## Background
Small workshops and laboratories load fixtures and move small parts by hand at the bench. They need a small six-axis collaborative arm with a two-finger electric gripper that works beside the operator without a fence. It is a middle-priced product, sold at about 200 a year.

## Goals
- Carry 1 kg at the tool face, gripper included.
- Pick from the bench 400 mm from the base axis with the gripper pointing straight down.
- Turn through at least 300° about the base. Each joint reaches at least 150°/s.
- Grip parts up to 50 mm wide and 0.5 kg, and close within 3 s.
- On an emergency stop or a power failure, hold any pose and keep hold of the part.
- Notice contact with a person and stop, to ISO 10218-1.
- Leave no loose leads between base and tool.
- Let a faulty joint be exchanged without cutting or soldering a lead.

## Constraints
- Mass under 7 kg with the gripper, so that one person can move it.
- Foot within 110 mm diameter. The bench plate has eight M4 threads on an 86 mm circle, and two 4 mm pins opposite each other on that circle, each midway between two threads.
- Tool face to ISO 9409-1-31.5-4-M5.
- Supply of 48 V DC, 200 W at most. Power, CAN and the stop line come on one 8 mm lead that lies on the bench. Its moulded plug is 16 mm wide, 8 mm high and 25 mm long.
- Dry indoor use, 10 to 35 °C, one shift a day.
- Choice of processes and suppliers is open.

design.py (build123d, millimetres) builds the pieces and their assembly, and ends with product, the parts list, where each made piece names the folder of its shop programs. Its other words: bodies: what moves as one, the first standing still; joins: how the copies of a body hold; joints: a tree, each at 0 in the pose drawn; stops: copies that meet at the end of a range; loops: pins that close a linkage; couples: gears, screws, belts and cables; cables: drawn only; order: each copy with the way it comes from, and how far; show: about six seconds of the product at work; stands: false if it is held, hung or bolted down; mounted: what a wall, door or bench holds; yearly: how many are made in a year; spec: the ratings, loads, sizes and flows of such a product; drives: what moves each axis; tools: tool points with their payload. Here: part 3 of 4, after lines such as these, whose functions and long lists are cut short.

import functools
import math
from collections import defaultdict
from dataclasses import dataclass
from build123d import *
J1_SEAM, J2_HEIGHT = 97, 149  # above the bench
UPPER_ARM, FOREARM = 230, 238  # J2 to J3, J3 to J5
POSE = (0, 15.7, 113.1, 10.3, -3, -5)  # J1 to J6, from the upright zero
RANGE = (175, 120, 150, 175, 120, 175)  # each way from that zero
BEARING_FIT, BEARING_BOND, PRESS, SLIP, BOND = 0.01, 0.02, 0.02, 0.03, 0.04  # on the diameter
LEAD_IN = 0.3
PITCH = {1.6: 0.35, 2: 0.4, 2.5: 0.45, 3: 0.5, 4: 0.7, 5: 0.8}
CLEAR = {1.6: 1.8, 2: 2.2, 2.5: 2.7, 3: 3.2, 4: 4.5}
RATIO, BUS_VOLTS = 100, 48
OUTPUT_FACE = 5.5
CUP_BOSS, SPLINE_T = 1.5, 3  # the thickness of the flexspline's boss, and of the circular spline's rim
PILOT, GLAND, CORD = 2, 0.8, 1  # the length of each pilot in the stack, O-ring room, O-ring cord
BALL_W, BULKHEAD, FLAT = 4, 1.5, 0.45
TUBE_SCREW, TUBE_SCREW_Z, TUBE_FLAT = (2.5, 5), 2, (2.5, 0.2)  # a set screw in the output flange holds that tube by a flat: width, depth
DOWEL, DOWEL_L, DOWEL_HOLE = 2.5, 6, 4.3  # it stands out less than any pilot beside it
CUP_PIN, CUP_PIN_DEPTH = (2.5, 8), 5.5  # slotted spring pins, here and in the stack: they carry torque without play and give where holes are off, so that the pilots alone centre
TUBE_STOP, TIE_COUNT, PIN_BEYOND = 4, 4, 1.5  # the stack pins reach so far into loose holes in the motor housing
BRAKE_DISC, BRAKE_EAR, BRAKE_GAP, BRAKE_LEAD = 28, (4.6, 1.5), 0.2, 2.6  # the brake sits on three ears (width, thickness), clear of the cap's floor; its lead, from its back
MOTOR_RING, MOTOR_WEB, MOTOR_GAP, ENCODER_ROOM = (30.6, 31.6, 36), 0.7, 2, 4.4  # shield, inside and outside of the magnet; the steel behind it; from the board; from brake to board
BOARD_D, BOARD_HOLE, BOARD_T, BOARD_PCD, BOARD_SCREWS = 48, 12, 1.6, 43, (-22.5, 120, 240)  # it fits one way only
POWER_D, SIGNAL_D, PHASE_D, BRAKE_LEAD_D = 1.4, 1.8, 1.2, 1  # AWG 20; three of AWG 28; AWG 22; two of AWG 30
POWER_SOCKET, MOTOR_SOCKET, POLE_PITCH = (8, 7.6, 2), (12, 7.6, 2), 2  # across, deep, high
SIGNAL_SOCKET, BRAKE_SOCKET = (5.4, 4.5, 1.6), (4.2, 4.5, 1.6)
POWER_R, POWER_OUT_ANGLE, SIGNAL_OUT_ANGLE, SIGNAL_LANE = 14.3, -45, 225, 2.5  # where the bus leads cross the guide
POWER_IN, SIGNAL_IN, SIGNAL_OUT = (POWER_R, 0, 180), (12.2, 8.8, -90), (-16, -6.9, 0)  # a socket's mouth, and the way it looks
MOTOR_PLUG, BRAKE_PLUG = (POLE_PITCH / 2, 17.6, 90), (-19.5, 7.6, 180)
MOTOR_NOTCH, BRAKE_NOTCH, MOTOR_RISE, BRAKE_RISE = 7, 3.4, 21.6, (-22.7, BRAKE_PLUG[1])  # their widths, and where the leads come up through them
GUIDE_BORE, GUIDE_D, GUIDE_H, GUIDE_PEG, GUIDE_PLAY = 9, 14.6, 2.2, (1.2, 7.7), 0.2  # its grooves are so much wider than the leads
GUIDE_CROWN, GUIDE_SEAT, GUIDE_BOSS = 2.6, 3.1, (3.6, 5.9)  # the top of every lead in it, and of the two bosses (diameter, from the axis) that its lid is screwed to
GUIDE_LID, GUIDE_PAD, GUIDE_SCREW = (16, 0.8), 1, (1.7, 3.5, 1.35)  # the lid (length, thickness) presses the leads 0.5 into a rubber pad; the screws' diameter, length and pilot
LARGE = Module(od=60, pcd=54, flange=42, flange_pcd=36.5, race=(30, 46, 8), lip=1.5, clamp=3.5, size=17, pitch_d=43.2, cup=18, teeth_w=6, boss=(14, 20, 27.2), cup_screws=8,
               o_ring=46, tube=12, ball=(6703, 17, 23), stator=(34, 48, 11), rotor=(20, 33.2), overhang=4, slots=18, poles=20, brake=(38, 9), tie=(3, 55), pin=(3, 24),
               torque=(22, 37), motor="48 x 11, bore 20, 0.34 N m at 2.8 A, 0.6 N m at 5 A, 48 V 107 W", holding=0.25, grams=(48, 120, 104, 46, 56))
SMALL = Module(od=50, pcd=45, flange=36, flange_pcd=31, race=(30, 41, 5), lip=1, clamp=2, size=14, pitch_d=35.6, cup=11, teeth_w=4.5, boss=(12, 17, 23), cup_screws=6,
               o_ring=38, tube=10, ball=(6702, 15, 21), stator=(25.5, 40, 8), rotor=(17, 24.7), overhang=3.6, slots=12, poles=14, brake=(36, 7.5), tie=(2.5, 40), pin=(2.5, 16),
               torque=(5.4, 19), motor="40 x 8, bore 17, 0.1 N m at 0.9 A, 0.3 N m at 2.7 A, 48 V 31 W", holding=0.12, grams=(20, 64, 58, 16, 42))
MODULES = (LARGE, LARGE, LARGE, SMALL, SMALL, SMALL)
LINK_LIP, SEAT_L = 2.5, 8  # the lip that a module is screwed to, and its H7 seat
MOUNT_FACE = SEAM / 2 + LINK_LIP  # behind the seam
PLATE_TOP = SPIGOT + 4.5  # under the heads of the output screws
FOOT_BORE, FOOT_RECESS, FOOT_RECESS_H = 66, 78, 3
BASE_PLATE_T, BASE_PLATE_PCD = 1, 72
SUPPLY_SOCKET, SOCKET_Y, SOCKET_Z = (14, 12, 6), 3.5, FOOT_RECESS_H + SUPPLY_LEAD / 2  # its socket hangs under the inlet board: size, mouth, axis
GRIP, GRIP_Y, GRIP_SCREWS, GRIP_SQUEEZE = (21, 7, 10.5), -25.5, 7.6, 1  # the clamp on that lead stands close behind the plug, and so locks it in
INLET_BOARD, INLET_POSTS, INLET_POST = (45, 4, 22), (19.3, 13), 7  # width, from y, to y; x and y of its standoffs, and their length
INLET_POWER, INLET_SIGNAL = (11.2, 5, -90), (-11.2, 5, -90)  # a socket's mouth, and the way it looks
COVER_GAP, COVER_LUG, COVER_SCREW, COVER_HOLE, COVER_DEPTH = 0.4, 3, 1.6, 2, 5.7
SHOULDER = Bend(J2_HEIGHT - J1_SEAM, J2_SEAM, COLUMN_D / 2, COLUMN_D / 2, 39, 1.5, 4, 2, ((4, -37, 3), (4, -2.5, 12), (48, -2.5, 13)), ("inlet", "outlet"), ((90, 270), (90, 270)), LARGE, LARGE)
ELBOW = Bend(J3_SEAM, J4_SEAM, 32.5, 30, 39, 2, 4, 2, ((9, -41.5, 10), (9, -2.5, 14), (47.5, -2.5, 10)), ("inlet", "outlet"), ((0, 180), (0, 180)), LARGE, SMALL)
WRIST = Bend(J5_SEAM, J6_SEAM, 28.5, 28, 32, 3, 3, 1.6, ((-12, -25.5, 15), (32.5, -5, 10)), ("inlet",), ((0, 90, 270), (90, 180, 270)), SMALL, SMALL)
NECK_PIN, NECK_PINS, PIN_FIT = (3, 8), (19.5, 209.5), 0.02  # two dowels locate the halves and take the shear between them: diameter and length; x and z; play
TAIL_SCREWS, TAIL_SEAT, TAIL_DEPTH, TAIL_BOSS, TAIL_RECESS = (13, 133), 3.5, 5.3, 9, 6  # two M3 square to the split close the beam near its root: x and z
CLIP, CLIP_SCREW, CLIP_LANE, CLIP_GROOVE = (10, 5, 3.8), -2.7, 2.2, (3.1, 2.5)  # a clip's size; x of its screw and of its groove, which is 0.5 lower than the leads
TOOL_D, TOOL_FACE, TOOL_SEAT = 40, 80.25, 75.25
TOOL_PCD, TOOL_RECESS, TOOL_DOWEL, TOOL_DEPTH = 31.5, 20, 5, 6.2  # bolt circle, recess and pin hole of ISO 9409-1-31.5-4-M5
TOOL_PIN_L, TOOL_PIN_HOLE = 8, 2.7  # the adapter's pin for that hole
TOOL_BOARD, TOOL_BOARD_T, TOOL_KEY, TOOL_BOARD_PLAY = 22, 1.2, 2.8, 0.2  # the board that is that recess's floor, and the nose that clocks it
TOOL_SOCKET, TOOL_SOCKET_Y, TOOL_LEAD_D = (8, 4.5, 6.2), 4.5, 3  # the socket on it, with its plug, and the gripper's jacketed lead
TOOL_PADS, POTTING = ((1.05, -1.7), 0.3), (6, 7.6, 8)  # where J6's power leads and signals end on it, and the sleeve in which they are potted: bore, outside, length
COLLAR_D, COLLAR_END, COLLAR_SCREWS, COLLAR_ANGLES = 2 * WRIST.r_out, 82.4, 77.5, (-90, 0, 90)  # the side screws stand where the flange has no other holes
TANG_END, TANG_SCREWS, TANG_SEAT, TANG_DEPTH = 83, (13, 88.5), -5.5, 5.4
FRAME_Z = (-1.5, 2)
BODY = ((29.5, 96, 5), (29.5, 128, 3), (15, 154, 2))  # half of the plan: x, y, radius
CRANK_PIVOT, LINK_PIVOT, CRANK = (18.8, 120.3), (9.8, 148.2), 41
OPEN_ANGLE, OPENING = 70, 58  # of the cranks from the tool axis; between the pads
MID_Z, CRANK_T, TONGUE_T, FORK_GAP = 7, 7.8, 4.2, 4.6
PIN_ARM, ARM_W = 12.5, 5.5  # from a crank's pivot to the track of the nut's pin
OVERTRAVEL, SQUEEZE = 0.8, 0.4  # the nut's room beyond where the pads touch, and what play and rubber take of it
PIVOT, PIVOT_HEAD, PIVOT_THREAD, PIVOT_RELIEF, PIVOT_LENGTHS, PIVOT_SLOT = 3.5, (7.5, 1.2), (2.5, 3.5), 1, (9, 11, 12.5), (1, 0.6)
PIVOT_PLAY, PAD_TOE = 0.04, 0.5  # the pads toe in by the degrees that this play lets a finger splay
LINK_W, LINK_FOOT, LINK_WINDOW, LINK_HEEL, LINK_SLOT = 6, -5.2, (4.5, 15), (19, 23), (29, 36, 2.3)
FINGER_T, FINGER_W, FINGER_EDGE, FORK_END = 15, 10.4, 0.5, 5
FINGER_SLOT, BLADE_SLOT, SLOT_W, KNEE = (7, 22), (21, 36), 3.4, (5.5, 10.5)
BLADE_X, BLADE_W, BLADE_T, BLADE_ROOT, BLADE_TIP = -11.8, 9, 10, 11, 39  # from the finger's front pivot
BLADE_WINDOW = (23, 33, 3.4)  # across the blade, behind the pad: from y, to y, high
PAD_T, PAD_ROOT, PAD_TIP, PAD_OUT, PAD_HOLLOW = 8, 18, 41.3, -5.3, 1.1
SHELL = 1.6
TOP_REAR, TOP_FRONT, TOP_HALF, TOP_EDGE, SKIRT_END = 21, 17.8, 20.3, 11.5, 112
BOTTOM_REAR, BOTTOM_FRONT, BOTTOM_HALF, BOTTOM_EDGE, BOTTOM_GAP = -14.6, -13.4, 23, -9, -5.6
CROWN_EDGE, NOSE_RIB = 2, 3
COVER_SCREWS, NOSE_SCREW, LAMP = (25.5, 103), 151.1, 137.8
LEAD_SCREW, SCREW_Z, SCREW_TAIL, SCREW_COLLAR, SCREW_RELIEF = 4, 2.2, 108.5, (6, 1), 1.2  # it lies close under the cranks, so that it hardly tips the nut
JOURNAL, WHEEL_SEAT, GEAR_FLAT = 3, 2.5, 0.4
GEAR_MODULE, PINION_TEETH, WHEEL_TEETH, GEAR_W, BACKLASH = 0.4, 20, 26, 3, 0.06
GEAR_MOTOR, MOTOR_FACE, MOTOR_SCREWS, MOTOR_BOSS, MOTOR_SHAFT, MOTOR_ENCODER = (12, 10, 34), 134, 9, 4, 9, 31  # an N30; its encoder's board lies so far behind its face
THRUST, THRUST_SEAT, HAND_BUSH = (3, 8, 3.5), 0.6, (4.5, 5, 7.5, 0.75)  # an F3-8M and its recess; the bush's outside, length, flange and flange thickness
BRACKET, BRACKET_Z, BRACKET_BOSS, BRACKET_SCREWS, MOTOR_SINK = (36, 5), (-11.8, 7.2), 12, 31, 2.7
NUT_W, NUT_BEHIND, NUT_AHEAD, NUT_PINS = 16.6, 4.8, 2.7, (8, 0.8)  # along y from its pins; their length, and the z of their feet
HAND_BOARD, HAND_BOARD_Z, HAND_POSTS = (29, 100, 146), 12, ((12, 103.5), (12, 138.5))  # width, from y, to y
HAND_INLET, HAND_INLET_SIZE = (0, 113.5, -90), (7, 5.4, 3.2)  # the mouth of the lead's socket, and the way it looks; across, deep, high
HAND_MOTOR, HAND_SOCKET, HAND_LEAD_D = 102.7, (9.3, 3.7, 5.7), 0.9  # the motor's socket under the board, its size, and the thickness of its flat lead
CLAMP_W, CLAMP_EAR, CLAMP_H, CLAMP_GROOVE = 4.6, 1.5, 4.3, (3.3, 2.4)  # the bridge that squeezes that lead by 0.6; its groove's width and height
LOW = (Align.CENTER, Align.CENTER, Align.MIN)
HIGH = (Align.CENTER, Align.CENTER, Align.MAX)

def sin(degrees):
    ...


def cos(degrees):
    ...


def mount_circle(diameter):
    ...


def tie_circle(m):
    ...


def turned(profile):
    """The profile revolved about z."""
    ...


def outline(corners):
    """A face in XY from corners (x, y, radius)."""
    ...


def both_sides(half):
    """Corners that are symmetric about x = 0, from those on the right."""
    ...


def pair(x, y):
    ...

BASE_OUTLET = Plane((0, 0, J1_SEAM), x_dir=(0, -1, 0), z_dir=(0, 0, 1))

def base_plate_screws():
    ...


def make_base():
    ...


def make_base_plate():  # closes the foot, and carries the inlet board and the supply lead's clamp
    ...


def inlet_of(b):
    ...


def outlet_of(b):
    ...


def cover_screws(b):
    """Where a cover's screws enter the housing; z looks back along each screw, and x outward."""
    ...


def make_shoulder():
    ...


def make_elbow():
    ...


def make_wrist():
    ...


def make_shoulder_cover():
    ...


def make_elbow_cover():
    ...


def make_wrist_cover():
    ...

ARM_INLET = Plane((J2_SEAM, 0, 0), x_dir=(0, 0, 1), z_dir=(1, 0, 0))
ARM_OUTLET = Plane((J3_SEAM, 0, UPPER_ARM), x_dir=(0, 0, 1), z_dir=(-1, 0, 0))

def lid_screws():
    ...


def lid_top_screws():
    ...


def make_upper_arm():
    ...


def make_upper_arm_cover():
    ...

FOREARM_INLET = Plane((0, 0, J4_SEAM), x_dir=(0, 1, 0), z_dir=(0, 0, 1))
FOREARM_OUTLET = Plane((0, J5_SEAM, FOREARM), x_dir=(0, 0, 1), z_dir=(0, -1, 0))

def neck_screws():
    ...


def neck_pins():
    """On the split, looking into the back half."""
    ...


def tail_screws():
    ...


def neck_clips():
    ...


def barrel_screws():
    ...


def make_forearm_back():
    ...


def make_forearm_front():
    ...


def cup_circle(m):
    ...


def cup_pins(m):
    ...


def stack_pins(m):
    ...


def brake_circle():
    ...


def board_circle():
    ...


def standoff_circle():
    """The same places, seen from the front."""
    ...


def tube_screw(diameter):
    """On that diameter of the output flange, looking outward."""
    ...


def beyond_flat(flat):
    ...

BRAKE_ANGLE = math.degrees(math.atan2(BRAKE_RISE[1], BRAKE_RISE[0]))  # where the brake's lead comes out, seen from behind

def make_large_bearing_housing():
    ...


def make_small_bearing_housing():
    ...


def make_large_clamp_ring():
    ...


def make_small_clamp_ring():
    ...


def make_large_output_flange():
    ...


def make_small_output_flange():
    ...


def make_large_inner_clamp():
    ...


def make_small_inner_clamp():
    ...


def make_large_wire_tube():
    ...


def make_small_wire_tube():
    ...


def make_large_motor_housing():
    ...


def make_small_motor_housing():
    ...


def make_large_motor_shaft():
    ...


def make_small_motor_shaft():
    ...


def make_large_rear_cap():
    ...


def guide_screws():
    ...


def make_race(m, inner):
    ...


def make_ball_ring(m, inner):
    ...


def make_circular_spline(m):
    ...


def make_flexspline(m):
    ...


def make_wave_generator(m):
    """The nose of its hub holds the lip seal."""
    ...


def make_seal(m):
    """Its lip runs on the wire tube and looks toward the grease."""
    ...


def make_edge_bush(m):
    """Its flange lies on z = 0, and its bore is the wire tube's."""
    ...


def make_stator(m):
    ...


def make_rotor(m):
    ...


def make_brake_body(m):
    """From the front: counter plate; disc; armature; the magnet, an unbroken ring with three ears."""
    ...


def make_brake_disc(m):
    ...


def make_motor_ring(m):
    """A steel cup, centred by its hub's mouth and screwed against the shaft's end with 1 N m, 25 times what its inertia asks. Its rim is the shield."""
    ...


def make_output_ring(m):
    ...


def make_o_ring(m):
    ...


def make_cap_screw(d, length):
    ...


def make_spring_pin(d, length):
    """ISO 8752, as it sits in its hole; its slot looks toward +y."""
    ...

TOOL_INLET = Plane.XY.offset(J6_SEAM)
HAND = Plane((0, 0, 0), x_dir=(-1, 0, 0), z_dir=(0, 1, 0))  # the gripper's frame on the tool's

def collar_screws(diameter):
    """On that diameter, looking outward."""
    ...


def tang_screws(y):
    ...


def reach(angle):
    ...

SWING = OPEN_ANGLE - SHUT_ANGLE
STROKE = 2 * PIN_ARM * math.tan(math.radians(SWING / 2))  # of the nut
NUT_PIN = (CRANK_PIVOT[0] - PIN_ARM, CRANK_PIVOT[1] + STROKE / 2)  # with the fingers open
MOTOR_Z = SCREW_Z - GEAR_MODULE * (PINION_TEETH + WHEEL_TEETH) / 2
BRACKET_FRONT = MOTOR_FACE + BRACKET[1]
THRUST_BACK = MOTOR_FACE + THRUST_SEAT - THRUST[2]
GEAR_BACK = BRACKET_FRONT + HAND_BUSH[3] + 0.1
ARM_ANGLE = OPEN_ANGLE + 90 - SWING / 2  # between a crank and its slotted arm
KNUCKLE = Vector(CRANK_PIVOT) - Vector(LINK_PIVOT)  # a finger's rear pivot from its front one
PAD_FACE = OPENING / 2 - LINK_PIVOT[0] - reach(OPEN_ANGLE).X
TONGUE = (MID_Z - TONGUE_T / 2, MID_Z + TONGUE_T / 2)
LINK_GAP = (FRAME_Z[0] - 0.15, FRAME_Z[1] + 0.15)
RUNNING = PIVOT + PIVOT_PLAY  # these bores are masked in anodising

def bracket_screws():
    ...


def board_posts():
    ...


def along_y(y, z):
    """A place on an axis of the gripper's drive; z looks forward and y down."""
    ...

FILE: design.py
def link_side():
    """The inner link from the side, x along it from its pivot on the frame."""
    back, front, (mouth, throat) = -LINK_W / 2, CRANK + LINK_W / 2, LINK_WINDOW
    return [(back, LINK_FOOT, 0), (LINK_HEEL[0], LINK_FOOT, 0), (LINK_HEEL[1], TONGUE[0], 2), (front, TONGUE[0], 0), (front, TONGUE[1], 0), (back, TONGUE[1], 0), (back, LINK_GAP[1], 0),
            (mouth, LINK_GAP[1], 0), (mouth, TONGUE[0], 1.6), (throat, TONGUE[0], 1.6), (throat, LINK_GAP[0], 1.6), (back, LINK_GAP[0], 0)]


def side_slot(start, end, high, level=0.0):
    with BuildSketch() as slot:
        with Locations(((start + end) / 2, level)):
            SlotOverall(end - start, high)
    return slot.face()


def make_inner_link():
    with BuildPart() as link:
        extrude(Plane.XZ * outline(link_side()), LINK_W / 2, both=True)
        with BuildSketch():
            SlotArc(Edge.make_line((0, 0), (CRANK, 0)), LINK_W)
        extrude(amount=TONGUE[1], both=True, mode=Mode.INTERSECT)
        extrude(Plane.XZ * side_slot(*LINK_SLOT, MID_Z), LINK_W, both=True, mode=Mode.SUBTRACT)
        with Locations((0, 0, 0), (CRANK, 0, 0)):
            Cylinder(RUNNING / 2, TONGUE[1], align=LOW, mode=Mode.SUBTRACT)
        Cylinder(PIVOT_THREAD[0] / 2, -LINK_FOOT, align=HIGH, mode=Mode.SUBTRACT)
    return link.part


def blade_corners(root):
    inner, outer, tip = BLADE_X - BLADE_W / 2, BLADE_X + BLADE_W / 2, BLADE_W / 2 - 0.2
    return [(outer, root, 0), (outer, BLADE_TIP, tip), (inner, BLADE_TIP, tip), (inner, root, 0)]


def finger_corners():
    """The right finger's plan, from its front pivot."""
    along, half = KNUCKLE.normalized(), FINGER_W / 2
    across, end = Vector(-along.Y, along.X), KNUCKLE + along * half
    at = lambda p, r: (p.X, p.Y, r)
    outer, tip, other, inner = blade_corners(0)
    return [at(end - across * half, half - 0.2), at(end + across * half, half - 0.2), at(across * half - along * 3.5, half), (outer[0], KNEE[1], 5), tip, other, (inner[0], KNEE[0], 4), at(along - across * half, 3.5)]


def finger_slots():
    along, r = -KNUCKLE.normalized(), SLOT_W / 2
    return [(KNUCKLE + along * (FINGER_SLOT[0] + r), KNUCKLE + along * (FINGER_SLOT[1] - r)), (Vector(BLADE_X, BLADE_SLOT[0] + r), Vector(BLADE_X, BLADE_SLOT[1] - r))]


FINGER_SEAT = PIVOT_LENGTHS[0] - FORK_GAP / 2  # of the screw heads, over the middle plane


def make_right_finger():
    with BuildPart() as finger:
        extrude(outline(finger_corners()), FINGER_T / 2, both=True)
        chamfer(finger.faces().filter_by(Plane.XY).edges(), FINGER_EDGE)
        with BuildSketch():
            for ends in finger_slots():
                SlotArc(Edge.make_line(*ends), SLOT_W)
        extrude(amount=FINGER_T, both=True, mode=Mode.SUBTRACT)
        with Locations(*[(0, BLADE_ROOT, side * FINGER_T / 2) for side in (1, -1)]):
            Box(60, 60, FINGER_T - BLADE_T, align=(Align.CENTER, Align.MIN, Align.CENTER), mode=Mode.SUBTRACT)
        for way_across in (side_slot(-60, FORK_END + FORK_GAP / 2, FORK_GAP), side_slot(*BLADE_WINDOW)):
            extrude(Plane.YZ * way_across, 30, both=True, mode=Mode.SUBTRACT)
        with Locations((0, 0), KNUCKLE):
            Cylinder(RUNNING / 2, FINGER_T, align=LOW, mode=Mode.SUBTRACT)
            Cylinder(PIVOT_THREAD[0] / 2, FINGER_T, align=HIGH, mode=Mode.SUBTRACT)
            with Locations((0, 0, FINGER_SEAT - 0.05)):
                Cylinder(8 / 2, FINGER_T, align=LOW, mode=Mode.SUBTRACT)
    return finger.part


def make_left_finger():
    with BuildPart() as finger:
        add(make_right_finger())
        mirror(about=Plane.YZ, mode=Mode.REPLACE)
    return finger.part


def pad_plan():
    face = lambda y, hollow=0.0: (PAD_FACE + (PAD_TIP - y) * math.tan(math.radians(PAD_TOE)) + hollow, y)
    with BuildSketch() as plan:
        add(outline([(PAD_OUT, PAD_ROOT, 0), (PAD_OUT, PAD_TIP, 6), (*face(PAD_TIP), 1.5), (*face(PAD_ROOT), 0)]))
        add(outline(blade_corners(0)), mode=Mode.SUBTRACT)
        with BuildLine():
            low, high = face(PAD_ROOT + 3), face(PAD_TIP - 3)
            ThreePointArc(low, face((PAD_ROOT + PAD_TIP) / 2, PAD_HOLLOW), high)
            Line(high, low)
        make_face(mode=Mode.SUBTRACT)
    return plan.face()


def make_pad():
    with BuildPart() as pad:
        extrude(pad_plan(), PAD_T / 2, both=True)
    return pad.part


def pivot_screw_profile(length):
    (head, high), (thread, threaded) = PIVOT_HEAD, PIVOT_THREAD
    return [(0, high), (head, high, 0.2), (head, 0), (PIVOT, 0), (PIVOT, -length), (thread - 0.7, -length), (thread - 0.7, -length - PIVOT_RELIEF), (thread, -length - PIVOT_RELIEF), (thread, -length - threaded, LEAD_IN), (0, -length - threaded)]


def pivot_screw(length):
    with BuildPart() as screw:
        add(turned(pivot_screw_profile(length)))
        with Locations((0, 0, PIVOT_HEAD[1])):
            Box(PIVOT_HEAD[0] + 1, *PIVOT_SLOT, align=HIGH, mode=Mode.SUBTRACT)
    return screw.part


def make_short_pivot_screw():
    return pivot_screw(PIVOT_LENGTHS[0])


def make_long_pivot_screw():
    return pivot_screw(PIVOT_LENGTHS[1])


def make_crank_pivot_screw():  # its shank is pressed right through the frame, so that its thread bears no bending
    return pivot_screw(PIVOT_LENGTHS[2])


def hand_body(seat, edge, rear, front, half, wall=0.0):
    """A gripper cover from its seat on the frame to its tilted crown, or the room inside that wall."""
    up, (wide, back, _), nose = math.copysign(1, rear), BODY[0], BODY[-1][1]
    plan = outline(both_sides(BODY))
    lean = wall * math.hypot(1, (rear - edge) / (wide - half)) * up
    with BuildPart() as body:
        extrude(Plane.XY.offset(seat - up * wall) * (Face(plan.outer_wire().offset_2d(-wall)) if wall else plan), 30, dir=(0, 0, up))
        flank = lambda x: (x, edge + (rear - edge) * (wide - x) / (wide - half) - lean, 0)
        extrude(Plane.XZ * outline(both_sides([(wide + 1, seat - up * 5, 0), flank(wide + 1), flank(half - 2)])), -nose - 1, mode=Mode.INTERSECT)
        crown = lambda y: (y, rear + (front - rear) * (y - back) / (nose - back) - up * wall, 0)
        extrude(Plane.YZ * outline([(back - 1, seat - up * 5, 0), crown(back - 1), crown(nose + 1), (nose + 1, seat - up * 5, 0)]), wide + 1, both=True, mode=Mode.INTERSECT)
        if not wall:
            fillet(body.faces().sort_by(Axis.Z)[-1 if up > 0 else 0].edges(), CROWN_EDGE)
    return body.part


def hand_cover(seat, gap, edge, rear, front, half, post):
    """The shell with a skirt round its rear, a boss each side, and a post with a rib at the nose."""
    up = math.copysign(1, rear)
    with BuildPart() as room:
        add(hand_body(seat, edge, rear, front, half, SHELL))
        with Locations((0, SKIRT_END, gap)):
            Box(70, 60, 30, align=(Align.CENTER, Align.MIN, Align.MAX if up > 0 else Align.MIN))
        with Locations(*pair(*COVER_SCREWS)):
            Cylinder(3.6, 60, mode=Mode.SUBTRACT)
        with Locations((0, NOSE_SCREW)):
            Cylinder(post / 2, 60, mode=Mode.SUBTRACT)
            Box(NOSE_RIB, 10, 60, align=(Align.CENTER, Align.MIN, Align.CENTER), mode=Mode.SUBTRACT)
    with BuildPart() as cover:
        add(hand_body(seat, edge, rear, front, half))
        add(room.part, mode=Mode.SUBTRACT)
    return cover.part


SIDE_SEAT, NOSE_SEAT, PILOT_HOLE = 9, -9.5, 1.7  # of the cover screws


def make_top_cover():
    with BuildPart() as cover:
        add(hand_cover(FRAME_Z[1], TOP_EDGE, TOP_EDGE, TOP_REAR, TOP_FRONT, TOP_HALF, 4.6))
        with Locations(*[(x, y, TOP_REAR) for x, y in pair(*COVER_SCREWS)]):
            CounterBoreHole(2.4 / 2, 4.6 / 2, TOP_REAR - SIDE_SEAT)
        with Locations((0, LAMP)):
            Hole(2)
        with BuildSketch():  # lets the lead in
            with Locations((0, BODY[0][1])):
                SlotOverall(5, 4, rotation=90)
        extrude(amount=TOP_REAR + 1, mode=Mode.SUBTRACT)
        with Locations((0, NOSE_SCREW, FRAME_Z[1])):
            Cylinder(PILOT_HOLE / 2, 7, align=LOW, mode=Mode.SUBTRACT)
    return cover.part


def make_bottom_cover():
    with BuildPart() as cover:
        add(hand_cover(FRAME_Z[0], BOTTOM_GAP, BOTTOM_EDGE, BOTTOM_REAR, BOTTOM_FRONT, BOTTOM_HALF, 5.4))
        with Locations(*[(x, y, FRAME_Z[0]) for x, y in pair(*COVER_SCREWS)]):
            Cylinder(PILOT_HOLE / 2, 6.1, align=HIGH, mode=Mode.SUBTRACT)
        with Locations((0, NOSE_SCREW, NOSE_SEAT)):
            Cylinder(2.4 / 2, 20, mode=Mode.SUBTRACT)
            Cylinder(4.6 / 2, 10, align=HIGH, mode=Mode.SUBTRACT)
    return cover.part

def gripper_board_plan():
    wide, start, end = HAND_BOARD
    with BuildSketch() as plan:
        with Locations((0, (start + end) / 2)):
            RectangleRounded(wide, end - start, 2)
        with Locations(*board_posts()):
            Circle(CLEAR[2] / 2, mode=Mode.SUBTRACT)
    return plan.face()


def make_gripper_board():
    with BuildPart() as board:
        extrude(gripper_board_plan(), BOARD_T)
    return board.part


def make_lead_clamp():  # it stands on z = 0, over the board's rear posts
    posts, (wide, high) = HAND_POSTS[0][0], CLAMP_GROOVE
    with BuildPart() as clamp:
        with BuildSketch():
            SlotCenterToCenter(2 * posts, CLAMP_W)
            with Locations(*pair(posts, 0)):
                Circle(CLEAR[2] / 2 + 0.1, mode=Mode.SUBTRACT)
        extrude(amount=CLAMP_EAR)
        extrude(Plane.XZ * outline(both_sides([(posts - 2.5, 0, 0), (posts - 2.5, CLAMP_H, 2)])), CLAMP_W / 2, both=True)
        extrude(Plane.XZ * outline(both_sides([(wide / 2, 0, 0), (wide / 2, high, wide / 2 - 0.1)])), CLAMP_W, both=True, mode=Mode.SUBTRACT)
    return clamp.part


def make_gear_motor():  # its face is z = 0
    wide, high, long = GEAR_MOTOR
    with BuildPart() as motor:
        Box(wide, high, 9, align=HIGH)
        with BuildSketch():
            Circle(wide / 2)
            Rectangle(wide, high, mode=Mode.INTERSECT)
        extrude(amount=-MOTOR_ENCODER)
        with Locations((0, 0, -MOTOR_ENCODER)):
            Box(wide, high, 1)
        Cylinder(high / 2 - 1, long, align=HIGH)
        Cylinder(MOTOR_BOSS / 2, 1, align=LOW)
        with GridLocations(MOTOR_SCREWS, 0, 2, 1):
            Cylinder(0.8, 2.2, align=HIGH, mode=Mode.SUBTRACT)
        Cylinder((JOURNAL + 0.05) / 2, 10, mode=Mode.SUBTRACT)
    return motor.part


def flatted(profile, d, start, end):
    """A shaft with a flat for a gear."""
    with BuildPart() as shaft:
        add(turned(profile))
        add(beyond_flat((d / 2 - GEAR_FLAT, start, end)), mode=Mode.SUBTRACT)
    return shaft.part


def make_gear_motor_shaft():
    return flatted([(0, MOTOR_SHAFT), (JOURNAL, MOTOR_SHAFT, 0.2), (JOURNAL, -4.95), (0, -4.95)], JOURNAL, GEAR_BACK - MOTOR_FACE, MOTOR_SHAFT)


def lead_screw_profile():
    """Its z is the gripper's y. Gripping pushes the collar on the thrust bearing; the wheel's hub holds it the other way."""
    (collar, thick), journal, seat, end, core = SCREW_COLLAR, JOURNAL - SLIP, WHEEL_SEAT + PRESS, GEAR_BACK + GEAR_W, LEAD_SCREW - 1
    back = THRUST_BACK - thick
    return [(0, end), (seat, end, 0.2), (seat, GEAR_BACK), (journal, GEAR_BACK), (journal, THRUST_BACK), (collar, THRUST_BACK, 0.1), (collar, back, 0.1), (core, back), (core, back - SCREW_RELIEF),
            (LEAD_SCREW, back - SCREW_RELIEF), (LEAD_SCREW, SCREW_TAIL, 0.45), (0, SCREW_TAIL)]


def make_lead_screw():
    return flatted(lead_screw_profile(), WHEEL_SEAT, GEAR_BACK, GEAR_BACK + GEAR_W)


def make_gear(teeth, bore, flat, start):
    """An involute spur gear on z = 0, with a tooth at that angle and a flat in its bore."""
    pitch = GEAR_MODULE * teeth / 2
    base, tip, root = pitch * cos(20), pitch + GEAR_MODULE, pitch - 1.25 * GEAR_MODULE
    involute = lambda r: math.tan(math.acos(base / r)) - math.acos(base / r)
    half = lambda r: math.degrees((math.pi * GEAR_MODULE - BACKLASH) / 4 / pitch + involute(pitch) - involute(max(r, base)))
    flank = lambda side, *radii: [(r * cos(half(r)), side * r * sin(half(r))) for r in radii]
    with BuildSketch() as tooth:
        with BuildLine():
            for side in (1, -1):
                ThreePointArc(*flank(side, base, pitch, tip))
            Line(*flank(1, tip), *flank(-1, tip))
            Polyline(*flank(1, base, root - 0.2), *flank(-1, root - 0.2, base))
        make_face()
    with BuildPart() as gear:
        with BuildSketch():
            Circle(root)
            with PolarLocations(0, teeth, start):
                add(tooth.face())
            Circle(bore / 2, mode=Mode.SUBTRACT)
            with Locations((flat + 0.01, 0)):
                Rectangle(1, bore - 0.5, align=(Align.MIN, Align.CENTER))
        extrude(amount=GEAR_W)
    return gear.part


def make_thrust_washer(on_shaft):
    """One washer of the thrust bearing with half of its ball cage; the bearing stands on z = 0, the shaft's washer first."""
    bore, outside, high = THRUST
    if on_shaft:
        return turned([(bore, 0, 0.1), (outside - 0.2, 0, 0.1), (outside - 0.2, 1), (outside - 1, 1), (outside - 1, high / 2), (bore + 1, high / 2), (bore + 1, 1), (bore, 1)])
    return turned([(bore + 0.2, high, 0.1), (outside, high, 0.1), (outside, high - 1), (outside - 1, high - 1), (outside - 1, high / 2 + 0.02), (bore + 1, high / 2 + 0.02), (bore + 1, high - 1), (bore + 0.2, high - 1)])


def make_flanged_bush():
    """Its flange lies on z = 0."""
    outside, length, flange, thick = HAND_BUSH
    return turned([(JOURNAL, thick, 0.1), (flange, thick), (flange, 0), (outside, 0), (outside, thick - length, LEAD_IN), (JOURNAL, thick - length, 0.1)])


# ================================================================ where each copy stands
def link_frames():
    """The frames of the six moving links, from the shoulder to the tool."""
    shoulder = Rot(0, 0, POSE[0]) * Pos(0, 0, J2_HEIGHT)
    arm = shoulder * Rot(POSE[1], 0, 0)
    third = arm * Pos(0, 0, UPPER_ARM) * Rot(POSE[2], 0, 0)
    forearm = third * Rot(0, 0, POSE[3])
    fifth = forearm * Pos(0, 0, FOREARM) * Rot(0, POSE[4], 0)
    elbow, wrist = third * Plane((0, 0, 0), (0, 0, 1), (-1, 0, 0)).location, fifth * Plane((0, 0, 0), (0, 0, 1), (0, -1, 0)).location
    return shoulder, arm, elbow, forearm, wrist, fifth * Rot(0, 0, POSE[5])


LINKS = ("base", "shoulder", "upper arm", "elbow", "forearm", "wrist", "tool")
AT = dict(zip(LINKS, (Location(), *link_frames())))
AT["hand"] = AT["tool"] * HAND.location
OUTLETS = (BASE_OUTLET, outlet_of(SHOULDER), ARM_OUTLET, outlet_of(ELBOW), FOREARM_OUTLET, outlet_of(WRIST))
INLETS = (inlet_of(SHOULDER), ARM_INLET, inlet_of(ELBOW), FOREARM_INLET, inlet_of(WRIST), TOOL_INLET)
FIXED = [AT[link] * plane.location * Pos(0, 0, -MOUNT_FACE) for link, plane in zip(LINKS, OUTLETS)]  # each module's case
OUTPUT = [AT[link] * plane.location * Pos(0, 0, -MOUNT_FACE) for link, plane in zip(LINKS[1:], INLETS)]
BOARDS = [place * Pos(0, 0, m.board_seat) * Rot(180, 0, 0) for place, m in zip(FIXED, MODULES)]
SENSE = (1, 1, -1, 1, -1, 1)  # an axis counts along its module's output, or against it
OVER = Rot(180, 0, 0)

places, bodies = defaultdict(list), defaultdict(list)
joins, joints, couples, loops, drives, cables = [], [], [], [], [], []


def put(piece, body, *spots):
    """Enters copies of a piece, and gives their names."""
    names = [f"{piece}-{len(places[piece]) + k + 1}" for k in range(len(spots))]
    places[piece] += spots
    bodies[body] += names
    return names


def point(place, *p):
    return [round(v, 4) for v in (place * Pos(*p)).position]


def way(place, *d):
    return [round(v, 6) for v in (place * Pos(*d)).position - place.position]


def step(names, place, travel, direction=(0, 0, 1)):
    """These copies come from that direction of the place, or from the opposite one if the travel is negative."""
    return {"put": names, "from": way(place, *(Vector(direction) * math.copysign(1, travel))), "travel": abs(travel)}


def group(name, steps, place, travel, direction=(0, 0, 1)):
    return [{"group": name, "steps": steps}, step([f"@{name}"], place, travel, direction)]


def join(kind, first, second):
    joins.extend([a, second[0], kind] for a in first)


def screwed(piece, body, place, spots, travel=14):
    """A step for each screw, along its own axis."""
    return [step(put(piece, body, place * spot), place * spot, travel) for spot in spots]


def facing(x, y, heading):
    """The place of a socket whose mouth lies there and looks that way."""
    return Pos(x, y) * Rot(0, 0, heading - 180)


POWER_OUT = (POWER_R * cos(POWER_OUT_ANGLE), POWER_R * sin(POWER_OUT_ANGLE), POWER_OUT_ANGLE + 180)


def size_of(m):
    return "Large" if m is LARGE else "Small"


def build_module(k):
    """Enters the module of axis k + 1, and gives the steps that build it. It comes apart from behind, down to the gearing, without a bond being broken. The brake's disc floats on the shaft's flat."""
    m, axis, case, out = MODULES[k], f"J{k + 1}", FIXED[k], OUTPUT[k]
    size = size_of(m)
    fixed = lambda piece, z=0: put(f"{size} {piece}", LINKS[k], case * Pos(0, 0, z))
    output = lambda piece, z=0: put(f"{size} {piece}", LINKS[k + 1], out * Pos(0, 0, z))
    spinning = lambda piece, z=0: put(f"{size} {piece}", f"{axis} rotor", case * Pos(0, 0, z))
    from_behind = lambda points, z, place=case: [place * Pos(x, y, z) * OVER for x, y in points]
    slot_along_load = lambda points, z, place: [place * Pos(x, y, z) * Rot(0, 0, math.degrees(math.atan2(y, x))) for x, y in points]

    housing, flange, cup, clamp, spline = fixed("bearing housing"), output("output flange"), output("flexspline"), fixed("clamp ring"), fixed("circular spline")
    key, pins = put("Dowel", LINKS[k], case * Pos(m.pcd / 2, 0, -DOWEL_HOLE)), put(f"{size} stack pin", LINKS[k], *slot_along_load(stack_pins(m), m.spline_back - PIN_BEYOND, case))
    dowel = put("Dowel", LINKS[k + 1], out * Pos(m.flange_pcd / 2, 0, OUTPUT_FACE - DOWEL_HOLE))
    drivers = put("Flexspline pin", LINKS[k + 1], *slot_along_load(cup_pins(m), m.cup_top + CUP_PIN_DEPTH - CUP_PIN[1], out))
    gearing = [{"put": housing}, step(key, case, 8), step(fixed("race outer ring", m.race_back) + output("race inner ring", m.race_back), case, -14),
               *group(f"{axis} flange", [{"put": flange}, step(dowel, case, 8)], case, 20), step(output("inner clamp"), case, -10), step(clamp, case, -10), step(cup, case, -20),
               step(put("Flexspline screw", LINKS[k + 1], *from_behind(cup_circle(m), m.cup_top - CUP_BOSS, out)), case, -32), step(drivers, case, -28),
               step(fixed("O-ring", m.spline_front + PILOT + GLAND / 2), case, -12), step(spline, case, -12), step(pins, case, -28)]

    shell, stator, shaft, rotor, generator = fixed("motor housing"), fixed("stator"), spinning("motor shaft"), spinning("rotor"), spinning("wave generator")
    front = fixed("ball bearing outer ring", m.ball_front - BALL_W) + spinning("ball bearing inner ring", m.ball_front - BALL_W)
    rear = fixed("ball bearing outer ring", m.ball_rear) + spinning("ball bearing inner ring", m.ball_rear)
    seal = spinning("tube seal", m.shaft_front)
    motor = [{"put": shell}, step(front, case, -32), step(stator, case, -32), *group(f"{axis} shaft", [{"put": shaft}, step(rotor, case, -32), step(rear, case, -20)], case, -40),
             *group(f"{axis} generator", [{"put": generator}, step(seal, case, 6)], case, 10), step(fixed("O-ring", m.bulkhead + GLAND / 2), case, 12), step(fixed("rear cap"), case, -20)]

    board, top = put("Drive board", LINKS[k], BOARDS[k]), BOARDS[k] * Pos(0, 0, BOARD_T)
    plugs = (("Bus socket", POWER_IN), ("Bus socket", POWER_OUT), ("Signal socket", SIGNAL_IN), ("Signal socket", SIGNAL_OUT), ("Motor socket", MOTOR_PLUG), ("Brake socket", BRAKE_PLUG))
    sockets, guide = [put(piece, LINKS[k], top * facing(*mouth))[0] for piece, mouth in plugs], put("Lead guide", LINKS[k], top)
    tube, nonius = output("wire tube"), output("output encoder ring")

    for kind, first, second in (("press", key + pins, housing), ("press", pins, clamp), ("press", pins, spline), ("press", dowel + drivers, flange), ("press", drivers, cup),
                                ("glue", stator, shell), ("glue", rotor, shaft), ("glue", front[:1], shell), ("press", [generator[0], front[1], rear[1]], shaft), ("press", seal, generator),
                                ("glue", nonius, tube), ("solder", sockets, board), ("glue", guide, board)):
        join(kind, first, second)
    line = {"type": "hinge", "on": LINKS[k], "at": point(case, 0, 0, 0), "axis": way(case, 0, 0, SENSE[k])}
    joints.append({"name": axis, "moves": LINKS[k + 1], **line, "range": [-RANGE[k] - POSE[k], RANGE[k] - POSE[k]]})
    joints.append({"name": f"{axis} rotor", "moves": f"{axis} rotor", **line})
    couples.append({"follows": f"{axis} rotor", "drive": axis, "ratio": -RATIO, "between": generator + cup, "unit": True})
    drives.append({"joint": axis, "by": stator + rotor, "rated": m.torque[0], "peak": m.torque[1], "speed": 180, "brake": True})
    return [*gearing, *group(f"{axis} motor", motor, case, -16), step(put(f"{size} tie screw", LINKS[k], *from_behind(tie_circle(m), m.cap_back)), case, -m.tie[1] - 8),
            step(fixed("brake body") + spinning("brake disc"), case, -14), step(put("Brake screw", LINKS[k], *from_behind(brake_circle(), m.cap_back - BRAKE_EAR[1])), case, -12),
            step(spinning("motor encoder ring"), case, -10),
            *group(f"{axis} tube", [{"put": tube}, step(nonius, case, -8)], case, round(m.ring_face) - 8),
            *screwed("Tube screw", LINKS[k + 1], out, [tube_screw(m.tube + 2 * (TUBE_SCREW[1] - TUBE_FLAT[1]))], 28),
            step(put("Standoff", LINKS[k], *from_behind(standoff_circle(), m.cap_back)), case, -14),
            *group(f"{axis} board", [{"put": board}, step(sockets, case, -5), step(guide, case, -8)], case, -10),
            step(put("Pan screw", LINKS[k], *[top * Pos(x, y) for x, y in board_circle()]), case, -10)]


def clamp_leads(k):
    """The lid goes on a module's guide once its leads lie in their grooves."""
    seat = BOARDS[k] * Pos(0, 0, BOARD_T + GUIDE_SEAT)
    lid, pad = put("Guide lid", LINKS[k], seat), put("Guide pad", LINKS[k], seat * Pos(0, 0, -GUIDE_PAD))
    join("glue", pad, lid)
    return [*group(f"J{k + 1} guide lid", [{"put": lid}, step(pad, seat, -4)], seat, 8), step(put("Guide screw", LINKS[k], *[seat * Pos(x, y, GUIDE_LID[1]) for x, y in guide_screws()]), seat, 8)]


def mount_module(k, travel):
    """The module goes into its link from behind and is screwed from the front."""
    case = FIXED[k]
    screws = put("Module screw", LINKS[k], *[case * Pos(x, y, LINK_LIP) for x, y in mount_circle(MODULES[k].pcd)])
    return [*group(f"J{k + 1} module", build_module(k), case, -travel), step(screws, case, 12), *clamp_leads(k)]


def mount_link(k, piece, travel):
    """The next link goes on the module's output and is screwed from inside."""
    out, link = OUTPUT[k], LINKS[k + 1]
    name, bush = put(piece, link, AT[link]), put(f"{size_of(MODULES[k])} edge bush", link, out * Pos(0, 0, MOUNT_FACE + PLATE_TOP))
    join("press", bush, name)
    return [step(name, out, 12), step(put("Link screw", link, *[out * Pos(x, y, MOUNT_FACE + PLATE_TOP) for x, y in mount_circle(MODULES[k].flange_pcd)]), out, travel), step(bush, out, 8)]


def close_cover(piece, link, spots, direction):
    return [step(put(piece, link, AT[link]), AT[link], 50, direction), *screwed("Cover screw", link, AT[link], [spot * Pos(0, 0, COVER_LUG) for spot in spots], 35)]


def build_base():
    """The supply's lead is plugged and clamped on the plate, and drops into the notch as the plate goes on."""
    floor, under, mouth = Pos(0, 0, FOOT_RECESS_H), lambda points: [Pos(x, y, FOOT_RECESS_H - BASE_PLATE_T) * OVER for x, y in points], Location((0, SOCKET_Y, SOCKET_Z), (90, 0, 0))
    top = floor * Pos(0, 0, INLET_POST + BOARD_T)
    board, inlet = put("Inlet board", "base", floor * Pos(0, 0, INLET_POST)), put("Supply socket", "base", mouth)
    sockets = [put(piece, "base", top * facing(*place))[0] for piece, place in (("Bus socket", INLET_POWER), ("Signal socket", INLET_SIGNAL))]
    plug, clamp = put("Supply plug", "base", mouth), put("Supply clamp", "base", floor * Pos(0, GRIP_Y))
    join("solder", inlet + sockets, board)
    plate = [{"put": put("Base plate", "base", AT["base"])}, step(put("Inlet standoff", "base", *[floor * Pos(x, y) for x, y in pair(*INLET_POSTS)]), floor, 8),
             *screwed("Inlet screw", "base", AT["base"], under(pair(*INLET_POSTS))), *group("inlet board", [{"put": board}, step(sockets, top, 5), step(inlet, top, -8)], top, 12),
             *screwed("Inlet screw", "base", top, [Pos(x, y) for x, y in pair(*INLET_POSTS)]), step(plug, mouth, 48), step(clamp, floor, 12),
             *screwed("Grip screw", "base", AT["base"], under(pair(GRIP_SCREWS, GRIP_Y)))]
    return [{"put": put("Base", "base", AT["base"])}, *mount_module(0, 105), *group("base plate", plate, AT["base"], -20), *screwed("Base plate screw", "base", AT["base"], under(base_plate_screws()))]


def build_forearm():
    place = AT["forearm"]
    steps = mount_link(3, "Forearm back", 40)
    front, pins = put("Forearm front", "forearm", place), put("Neck pin", "forearm", *[place * spot * Pos(0, 0, -NECK_PIN[1] / 2) for spot in neck_pins()])
    join("press", pins, front)
    half = [{"put": front}, step(pins, place, 10, (0, 1, 0)), *mount_module(4, 70)]
    for spot in neck_clips():
        half += screwed("Neck clip", "forearm", place, [spot], 8) + screwed("Clip screw", "forearm", place, [spot * Pos(CLIP_SCREW, 0, CLAMP_EAR)])
    steps += group("forearm front", half, place, 90, (0, -1, 0))
    steps += screwed("Neck screw", "forearm", place, neck_screws(), 20)
    steps += screwed("Tail screw", "forearm", place, [spot * Pos(0, 0, TAIL_SEAT) for spot in tail_screws()], 20)
    for spot, length in barrel_screws():
        steps += screwed(f"Barrel screw {length}", "forearm", place, [spot], 45)
    return steps


def build_finger(side, frame):
    """One parallelogram: crank, inner link and finger."""
    hand, name = AT["hand"], "right" if side > 0 else "left"
    mirrored = lambda p, z: Pos(side * p[0], p[1], z)
    turn, flip = Rot(0, 0, 90 - side * OPEN_ANGLE), Rot(0, 0, 0) if side > 0 else OVER
    front = Vector(LINK_PIVOT) + reach(OPEN_ANGLE)
    front, rear = (front.X, front.Y), (front.X + KNUCKLE.X, front.Y + KNUCKLE.Y)
    finger_at = hand * mirrored(front, MID_Z)
    finger, pad = put(f"{name.capitalize()} finger", f"{name} finger", finger_at), put("Pad", f"{name} finger", finger_at * Rot(0, 90 - side * 90, 0))
    join("glue", pad, finger)
    axis, swing = way(hand, 0, 0, side), SWING / 2 + math.degrees(math.atan2(STROKE / 2 + SQUEEZE, PIN_ARM))
    for joint, on, pivot in (("crank", "tool", CRANK_PIVOT), ("link", "tool", LINK_PIVOT), ("finger", f"{name} crank", rear)):
        joints.append({"name": f"{name} {joint}", "type": "hinge", "on": on, "moves": f"{name} {joint}", "at": point(hand * mirrored(pivot, MID_Z), 0, 0, 0), "axis": axis,
                       "range": [-swing, 0] if joint == "finger" else [0, swing]})
    loops.append({"between": [f"{name} finger", f"{name} link"], "at": point(finger_at, 0, 0, 0), "axis": axis})
    crank_at = hand * mirrored(CRANK_PIVOT, MID_Z) * turn * flip
    loops.append({"between": [f"{name} crank", "nut"], "type": "slot", "at": point(hand * mirrored(NUT_PIN, MID_Z), 0, 0, 0), "axis": axis, "along": way(crank_at, cos(ARM_ANGLE), sin(ARM_ANGLE), 0)})
    pivot, under = put("Crank pivot screw", "tool", hand * mirrored(CRANK_PIVOT, FRAME_Z[0] + PIVOT_LENGTHS[2])), hand * mirrored(CRANK_PIVOT, FRAME_Z[0]) * OVER
    join("press", pivot, frame)
    return [step(put("Crank washer", "tool", hand * mirrored(CRANK_PIVOT, FRAME_Z[1])), hand, 10), step(put("Crank", f"{name} crank", crank_at), hand, 12), step(pivot, hand, 20),
            step(put("Pivot washer", "tool", under), under, 12), step(put("Pivot nut", "tool", under * Pos(0, 0, 0.5)), under, 12),
            step(put("Inner link", f"{name} link", hand * mirrored(LINK_PIVOT, 0) * turn), hand, 20, (side * sin(OPEN_ANGLE), cos(OPEN_ANGLE), 0)),
            *screwed("Long pivot screw", f"{name} link", hand, [mirrored(LINK_PIVOT, LINK_GAP[0] + PIVOT_LENGTHS[1])], 18),
            *group(f"{name} finger", [{"put": finger}, step(pad, hand, 26, (0, 1, 0))], hand, 25, (side * sin(OPEN_ANGLE), cos(OPEN_ANGLE), 0)),
            *screwed("Short pivot screw", f"{name} finger", hand, [mirrored(p, MID_Z + FINGER_SEAT) for p in (front, rear)])]


def build_drive(frame):
    """The gear motor turns the lead screw through a pair of spur gears, and so bears none of its thrust. Screw, nut, gears and thrust bearing run in lithium grease."""
    hand, forward = AT["hand"], (0, 1, 0)
    face, on_screw = hand * along_y(MOTOR_FACE, MOTOR_Z), lambda y: hand * along_y(y, SCREW_Z)
    bracket, bush, nut = put("Motor bracket", "tool", hand), put("Lead screw bush", "tool", on_screw(BRACKET_FRONT)), put("Drive nut", "nut", hand)
    motor, pinion = put("Gear motor", "tool", face) + put("Gear motor shaft", "grip motor", face), put("Pinion", "grip motor", hand * along_y(GEAR_BACK, MOTOR_Z))
    screw, wheel = put("Lead screw", "lead screw", on_screw(0)), put("Wheel", "lead screw", on_screw(GEAR_BACK))
    thrust = put("Thrust bearing shaft washer", "lead screw", on_screw(THRUST_BACK)) + put("Thrust bearing housing washer", "tool", on_screw(THRUST_BACK))
    pins = put("Nut pin", "nut", *[hand * Pos(x, y, NUT_PINS[1]) for x, y in pair(*NUT_PIN)])
    for first, second in ((bush, bracket), (wheel, screw), (pins, nut)):
        join("press", first, second)
    join("glue", pinion, motor[1:])  # its flat drives; a press would go through the gearbox
    joints.append({"name": "grip", "type": "slide", "on": "tool", "moves": "nut", "at": point(hand, 0, NUT_PIN[1], SCREW_Z), "axis": way(hand, 0, -1, 0), "range": [0, STROKE + SQUEEZE]})
    for name, place in (("lead screw", on_screw(MOTOR_FACE)), ("grip motor", face)):
        joints.append({"name": name, "type": "hinge", "on": "tool", "moves": name, "at": point(place, 0, 0, 0), "axis": way(place, 0, 0, 1)})
    couples.append({"follows": "lead screw", "drive": "grip", "ratio": 360 / PITCH[LEAD_SCREW], "between": screw + nut})
    couples.append({"follows": "grip motor", "drive": "lead screw", "ratio": -WHEEL_TEETH / PINION_TEETH, "between": pinion + wheel})
    drives.append({"joint": "grip", "by": motor, "rated": 120, "peak": 160, "speed": 5.4})  # a pad then presses with 16 N, and 21 N at the bridge's current limit; the lead screw locks itself
    motor_side = [{"put": bracket}, step(bush, face, 8), step(motor, face, -14),
                  *screwed("Motor screw", "tool", face, [Pos(side * MOTOR_SCREWS / 2, 0, BRACKET[1] - MOTOR_SINK) for side in (1, -1)], 14), step(pinion, face, 6)]
    screw_side = [{"put": nut}, step(pins, hand, 8), step(screw, hand, 36, forward), step(thrust, hand, 16, forward)]
    return [{"put": frame}, *group("gripper drive", motor_side, hand, -14), *screwed("Flat screw", "tool", hand, [Pos(x, y, FRAME_Z[1] - 0.1) for x, y in bracket_screws()]),
            {"group": "nut", "steps": screw_side}, {"put": ["@nut"], "path": [way(hand, 0, MOTOR_FACE - GEAR_BACK - GEAR_W - 0.3, 0), way(hand, 0, 0, 16)]},
            {"put": wheel, "path": [way(hand, 0, GEAR_W + 0.2, 0), way(hand, 0, 0, 14)]}]


def build_gripper():
    hand = AT["hand"]
    frame, board_at, top = put("Gripper frame", "tool", hand), hand * Pos(0, 0, HAND_BOARD_Z), HAND_BOARD_Z + BOARD_T
    board, under = put("Gripper board", "tool", board_at), put("Gripper motor socket", "tool", board_at * Pos(0, HAND_MOTOR) * Rot(0, 0, 90))
    sockets = put("Gripper socket", "tool", board_at * Pos(0, 0, BOARD_T) * facing(*HAND_INLET))
    join("solder", sockets + under, board)
    return [*build_drive(frame), *build_finger(1, frame), *build_finger(-1, frame),
            step(put("Board spacer", "tool", *[hand * Pos(x, y, FRAME_Z[1]) for x, y in board_posts()]), hand, 14),
            *group("gripper board", [{"put": board}, step(sockets, hand, 5), step(under, hand, -8)], hand, 10),
            *screwed("Spacer screw", "tool", hand, [Pos(x, y, top) for x, y in pair(*HAND_POSTS[1])], 20),
            step(put("Lead clamp", "tool", hand * Pos(0, HAND_POSTS[0][1], top)), hand, 8),
            *screwed("Clamp screw", "tool", hand, [Pos(x, y, top + CLAMP_EAR) for x, y in pair(*HAND_POSTS[0])], 22),
            step(put("Top cover", "tool", hand), hand, 20), step(put("Bottom cover", "tool", hand), hand, -16),
            *screwed("Gripper cover screw", "tool", hand, [*[Pos(x, y, SIDE_SEAT) for x, y in pair(*COVER_SCREWS)], Pos(0, NOSE_SCREW, NOSE_SEAT) * OVER], 28)]


def build_tool():
    """The gripper's plug is latched and unlatched through the adapter's slot."""
    tool = AT["tool"]
    back = tool * Pos(0, 0, TOOL_FACE - TOOL_DEPTH - TOOL_BOARD_T)
    flange, board, sleeve = put("Tool flange", "tool", tool), put("Tool board", "tool", back), put("Potting sleeve", "tool", back * OVER)
    socket = put("Tool socket", "tool", back * Pos(0, TOOL_SOCKET_Y, TOOL_BOARD_T) * Rot(0, 0, 90) * OVER)
    adapter, pin = put("Tool adapter", "tool", tool), put("Tool pin", "tool", tool * Pos(-TOOL_PCD / 2, 0, TOOL_FACE + TOOL_PIN_HOLE - TOOL_PIN_L))
    for kind, first, second in (("solder", socket, board), ("glue", sleeve, board), ("glue", board, flange), ("press", pin, adapter)):
        join(kind, first, second)
    outlet = group("tool board", [{"put": board}, step(socket, tool, 8), step(sleeve, tool, -10)], tool, -16)
    return [*group("tool flange", [{"put": flange}, *outlet], tool, 12), step(put("Flange screw", "tool", *[tool * Pos(x, y, TOOL_SEAT) for x, y in mount_circle(SMALL.flange_pcd)]), tool, 12),
            *group("adapter", [{"put": adapter}, step(pin, tool, -12)], tool, 12), *screwed("Collar screw", "tool", tool, collar_screws(COLLAR_D - 2 * LEAD_IN), 16),
            *group("gripper", build_gripper(), tool, 16), *screwed("Tang screw", "tool", tool, tang_screws(TANG_SEAT), 18)]


def lead(d, finish, *stations):
    """A cable through stations (body, place, point, direction)."""
    cables.append({"d": d, "finish": finish, "through": [[body, point(place, *p), way(place, *Vector(toward).normalized())] for body, place, p, toward in stations]})


def polar(r, angle, aside=0.0):
    return r * cos(angle) - aside * sin(angle), r * sin(angle) + aside * cos(angle)


def at_socket(mouth, size, pole, inward):
    """The point and direction of a lead at that pole of a socket, over the board's underside."""
    (x, y), sign = polar(0, mouth[2], -pole * POLE_PITCH), -1 if inward else 1
    return (mouth[0] + x, mouth[1] + y, BOARD_T + size[2] / 2), (*polar(sign, mouth[2]), 0)


def lay_bus(finish, side):
    """One of the three leads from board to board: 48 V (side 1), 0 V (side -1) or the signals (side 0)."""
    d, size, lane = (POWER_D, POWER_SOCKET, side * POWER_D / 2) if side else (SIGNAL_D, SIGNAL_SOCKET, SIGNAL_LANE)
    mouth_in, mouth_out, angle = (POWER_IN, POWER_OUT, POWER_OUT_ANGLE) if side else (SIGNAL_IN, SIGNAL_OUT, SIGNAL_OUT_ANGLE)
    level, rim, brink, bend, aside, up, across = BOARD_T + GUIDE_CROWN - d / 2, GUIDE_D / 2 + 0.2, GUIDE_BORE / 2 + 1.5, 3 * d + 0.2, side * POWER_D / 2, (0, 0, 1), (1, 0, 0)
    on = lambda k, *rows: [(LINKS[k], BOARDS[k], *row) for row in rows]
    arrive = lambda k: on(k, ((-POWER_R, lane, level + 0.6), across), ((-rim, lane, level), across), ((rim - 1, lane, level), across), at_socket(mouth_in, size, side / 2, True))
    leave = lambda k: on(k, at_socket(mouth_out, size, side / 2, False), *[((*polar(r, angle, aside), level), (*polar(-1, angle), 0)) for r in (rim, brink)],
                         ((*polar(brink - bend, angle, aside), level - bend), (0, 0, -1)))

    def bundle(link, place, beside, *rows):
        """The power leads lie side by side, and the signals on them."""
        shift = lambda toward: Vector(beside) * aside if side else Vector(beside).cross(Vector(toward)).normalized() * POWER_D
        return [(link, place, Vector(p) + shift(toward), toward) for p, toward in rows]

    inside = lambda link, beside, *rows: bundle(link, AT[link], beside, *rows)
    flat = (1 if side else -1, 0, 0)
    clips = [bundle("forearm", AT["forearm"] * spot, flat, *[((CLIP_LANE, y, POWER_D / 2), (0, -1, 0)) for y in (CLIP[1] / 2, -CLIP[1] / 2)]) for spot in neck_clips()]
    ways = (  # from a wire tube to the next board
        inside("shoulder", (0, 1, 0), ((0, 0, -42), up)),
        inside("upper arm", (0, -1, 0), ((104, 0, 0), across), ((119, 0, 8), (1, 0, 1)), ((129, 0, 32), up), ((129, 6, 90), up), ((129, -6, 150), up), ((131, 0, 185), up)),
        inside("elbow", (0, 1, 0), ((0, 0, -47), up), ((24, 0, -28), (1, 0, 0.35))),
        [*inside("forearm", flat, ((0, 0, 104), up), ((0, 12, 116), (0, 1, 0.1)), ((CLIP_LANE, 42, 124), (0, 1, 0.6))), *clips[0], *inside("forearm", flat, ((CLIP_LANE, 79.5, 168), (0, 0.4, 1))), *clips[1],
         *on(4, ((1 - BOARD_D / 2, lane, level - 0.1), (1, 0, 0.15)))],
        inside("wrist", (0, 1, 0), ((0, 0, -31), up)))
    hand = 1 if side else -1  # a loop round the foot lets the plate come out with the leads on
    inlet, loop = Pos(0, 0, FOOT_RECESS_H + INLET_POST), (((19, -3, 13), (1, 0, 0)), ((27, 5, 15), (0, 1, 0.15)), ((20, 20, 18), (-1, 1, 0.15)), ((9, 27, 19), (-1, 0, 0)))
    lead(d, finish, ("base", inlet, *at_socket(INLET_POWER if side else INLET_SIGNAL, size, side / 2, False)),
         *[("base", AT["base"], (hand * x, y, z + aside), (hand * u, v, w)) for (x, y, z), (u, v, w) in loop], *arrive(0))
    for k, way_on in enumerate(ways):
        lead(d, finish, *leave(k), *way_on, *arrive(k + 1))
    pad, back = (-side * TOOL_PADS[0][0], TOOL_PADS[0][1]) if side else (0, TOOL_PADS[1]), TOOL_FACE - TOOL_DEPTH - TOOL_BOARD_T
    lead(d, finish, *leave(5), *[("tool", AT["tool"], (*pad, z), up) for z in (back - POTTING[2], back)])

def lay_cables():
    for finish, side in (("red plastic", 1), ("black plastic", -1), ("grey plastic", 0)):
        lay_bus(finish, side)
    up = (0, 0, 1)
    for k, m in enumerate(MODULES):
        on, winding = lambda *rows: [(LINKS[k], BOARDS[k], *row) for row in rows], m.board_seat - m.winding_end
        start, bend = min(MOTOR_RISE, m.stator[1] / 2 - 1), MOTOR_RISE - MOTOR_PLUG[1]
        for pole in (-1.5, -0.5, 0.5):
            (x, _, level), _ = end = at_socket(MOTOR_PLUG, MOTOR_SOCKET, pole, True)
            lead(PHASE_D, "orange plastic", *on(((x, start, winding), up), ((x, start, winding + PILOT + 1), up), ((x, MOTOR_RISE, level - bend), up), end))
        level, bend = BOARD_T + BRAKE_SOCKET[2] - BRAKE_LEAD_D / 2, BRAKE_PLUG[0] - BRAKE_RISE[0]
        lead(BRAKE_LEAD_D, "blue plastic", *on(((*polar(m.brake[0] / 2, BRAKE_ANGLE), -ENCODER_ROOM - BRAKE_LEAD), (*polar(1, BRAKE_ANGLE), 0)), ((*BRAKE_RISE, level - bend), up), ((*BRAKE_PLUG[:2], level), (1, 0, 0))))
    level = HAND_BOARD_Z + BOARD_T + TOOL_LEAD_D / 2
    stations = ((TOOL_FACE - TOOL_DEPTH + TOOL_SOCKET[2], TOOL_SOCKET_Y), (HAND_BOARD[1], level), (HAND_INLET[1], level))
    lead(TOOL_LEAD_D, "white plastic", *[("tool", AT["hand"], (0, y, z), (0, 1, 0)) for y, z in stations])
    lead(HAND_LEAD_D, "grey plastic", *[("tool", AT["hand"], (0, y, z), up) for y, z in ((MOTOR_FACE - MOTOR_ENCODER, MOTOR_Z + GEAR_MOTOR[1] / 2), (HAND_MOTOR + 1.4, FRAME_Z[1]), (HAND_MOTOR, HAND_BOARD_Z - HAND_SOCKET[2]))])


def copies(name, piece):
    return [place * piece for place in places[name]]


order = [*build_base(),
         *mount_link(0, "Shoulder", 40), *mount_module(1, 130),
         *mount_link(1, "Upper arm", 32), *mount_module(2, 75),
         *mount_link(2, "Elbow", 40), *mount_module(3, 130),
         *build_forearm(),
         *mount_link(4, "Wrist", 30), *mount_module(5, 100),
         *build_tool(),
         *close_cover("Shoulder cover", "shoulder", cover_screws(SHOULDER), (-1, 0, 1)), *close_cover("Upper arm cover", "upper arm", lid_screws(), (1, 0, 0)),
         *screwed("Lid screw", "upper arm", AT["upper arm"], [spot * Pos(0, 0, COVER_LUG) for spot in lid_top_screws()], 24),
         *close_cover("Elbow cover", "elbow", cover_screws(ELBOW), (-1, 0, 1)), *close_cover("Wrist cover", "wrist", cover_screws(WRIST), (-1, 0, 1))]
lay_cables()

if __name__ == "__main__":
    assembly = Compound(children=[
        *copies("Base", make_base()),  # Base
        *copies("Base plate", make_base_plate()),  # Base plate
        *copies("Shoulder", make_shoulder()),  # Shoulder
        *copies("Shoulder cover", make_shoulder_cover()),  # Shoulder cover
        *copies("Upper arm", make_upper_arm()),  # Upper arm
        *copies("Upper arm cover", make_upper_arm_cover()),  # Upper arm cover
        *copies("Elbow", make_elbow()),  # Elbow
        *copies("Elbow cover", make_elbow_cover()),  # Elbow cover
        *copies("Forearm back", make_forearm_back()),  # Forearm back
        *copies("Forearm front", make_forearm_front()),  # Forearm front
        *copies("Wrist", make_wrist()),  # Wrist
        *copies("Wrist cover", make_wrist_cover()),  # Wrist cover
        *copies("Large bearing housing", make_large_bearing_housing()),  # Large bearing housing
        *copies("Large clamp ring", make_large_clamp_ring()),  # Large clamp ring
        *copies("Large output flange", make_large_output_flange()),  # Large output flange
        *copies("Large inner clamp", make_large_inner_clamp()),  # Large inner clamp
        *copies("Large wire tube", make_large_wire_tube()),  # Large wire tube
        *copies("Large motor housing", make_large_motor_housing()),  # Large motor housing
        *copies("Large motor shaft", make_large_motor_shaft()),  # Large motor shaft
        *copies("Large rear cap", make_large_rear_cap()),  # Large rear cap
        *copies("Large race outer ring", make_race(LARGE, False)),  # Large race outer ring
        *copies("Large race inner ring", make_race(LARGE, True)),  # Large race inner ring
        *copies("Large ball bearing outer ring", make_ball_ring(LARGE, False)),  # Large ball bearing outer ring
        *copies("Large ball bearing inner ring", make_ball_ring(LARGE, True)),  # Large ball bearing inner ring
        *copies("Large circular spline", make_circular_spline(LARGE)),  # Large circular spline
        *copies("Large flexspline", make_flexspline(LARGE)),  # Large flexspline
        *copies("Large wave generator", make_wave_generator(LARGE)),  # Large wave generator
        *copies("Large stator", make_stator(LARGE)),  # Large stator
        *copies("Large rotor", make_rotor(LARGE)),  # Large rotor
        *copies("Large brake body", make_brake_body(LARGE)),  # Large brake body
        *copies("Large brake disc", make_brake_disc(LARGE)),  # Large brake disc
        *copies("Large motor encoder ring", make_motor_ring(LARGE)),  # Large motor encoder ring
        *copies("Large output encoder ring", make_output_ring(LARGE)),  # Large output encoder ring
        *copies("Large tube seal", make_seal(LARGE)),  # Large tube seal
        *copies("Large edge bush", make_edge_bush(LARGE)),  # Large edge bush
        *copies("Large stack pin", make_spring_pin(*LARGE.pin)),  # Large stack pin
        *copies("Large O-ring", make_o_ring(LARGE)),  # Large O-ring
        *copies("Large tie screw", make_cap_screw(*LARGE.tie)),  # Large tie screw
        *copies("Small bearing housing", make_small_bearing_housing()),  # Small bearing housing
        *copies("Small clamp ring", make_small_clamp_ring()),  # Small clamp ring
        *copies("Small output flange", make_small_output_flange()),  # Small output flange
        *copies("Small inner clamp", make_small_inner_clamp()),  # Small inner clamp
        *copies("Small wire tube", make_small_wire_tube()),  # Small wire tube
        *copies("Small motor housing", make_small_motor_housing()),  # Small motor housing
        *copies("Small motor shaft", make_small_motor_shaft()),  # Small motor shaft
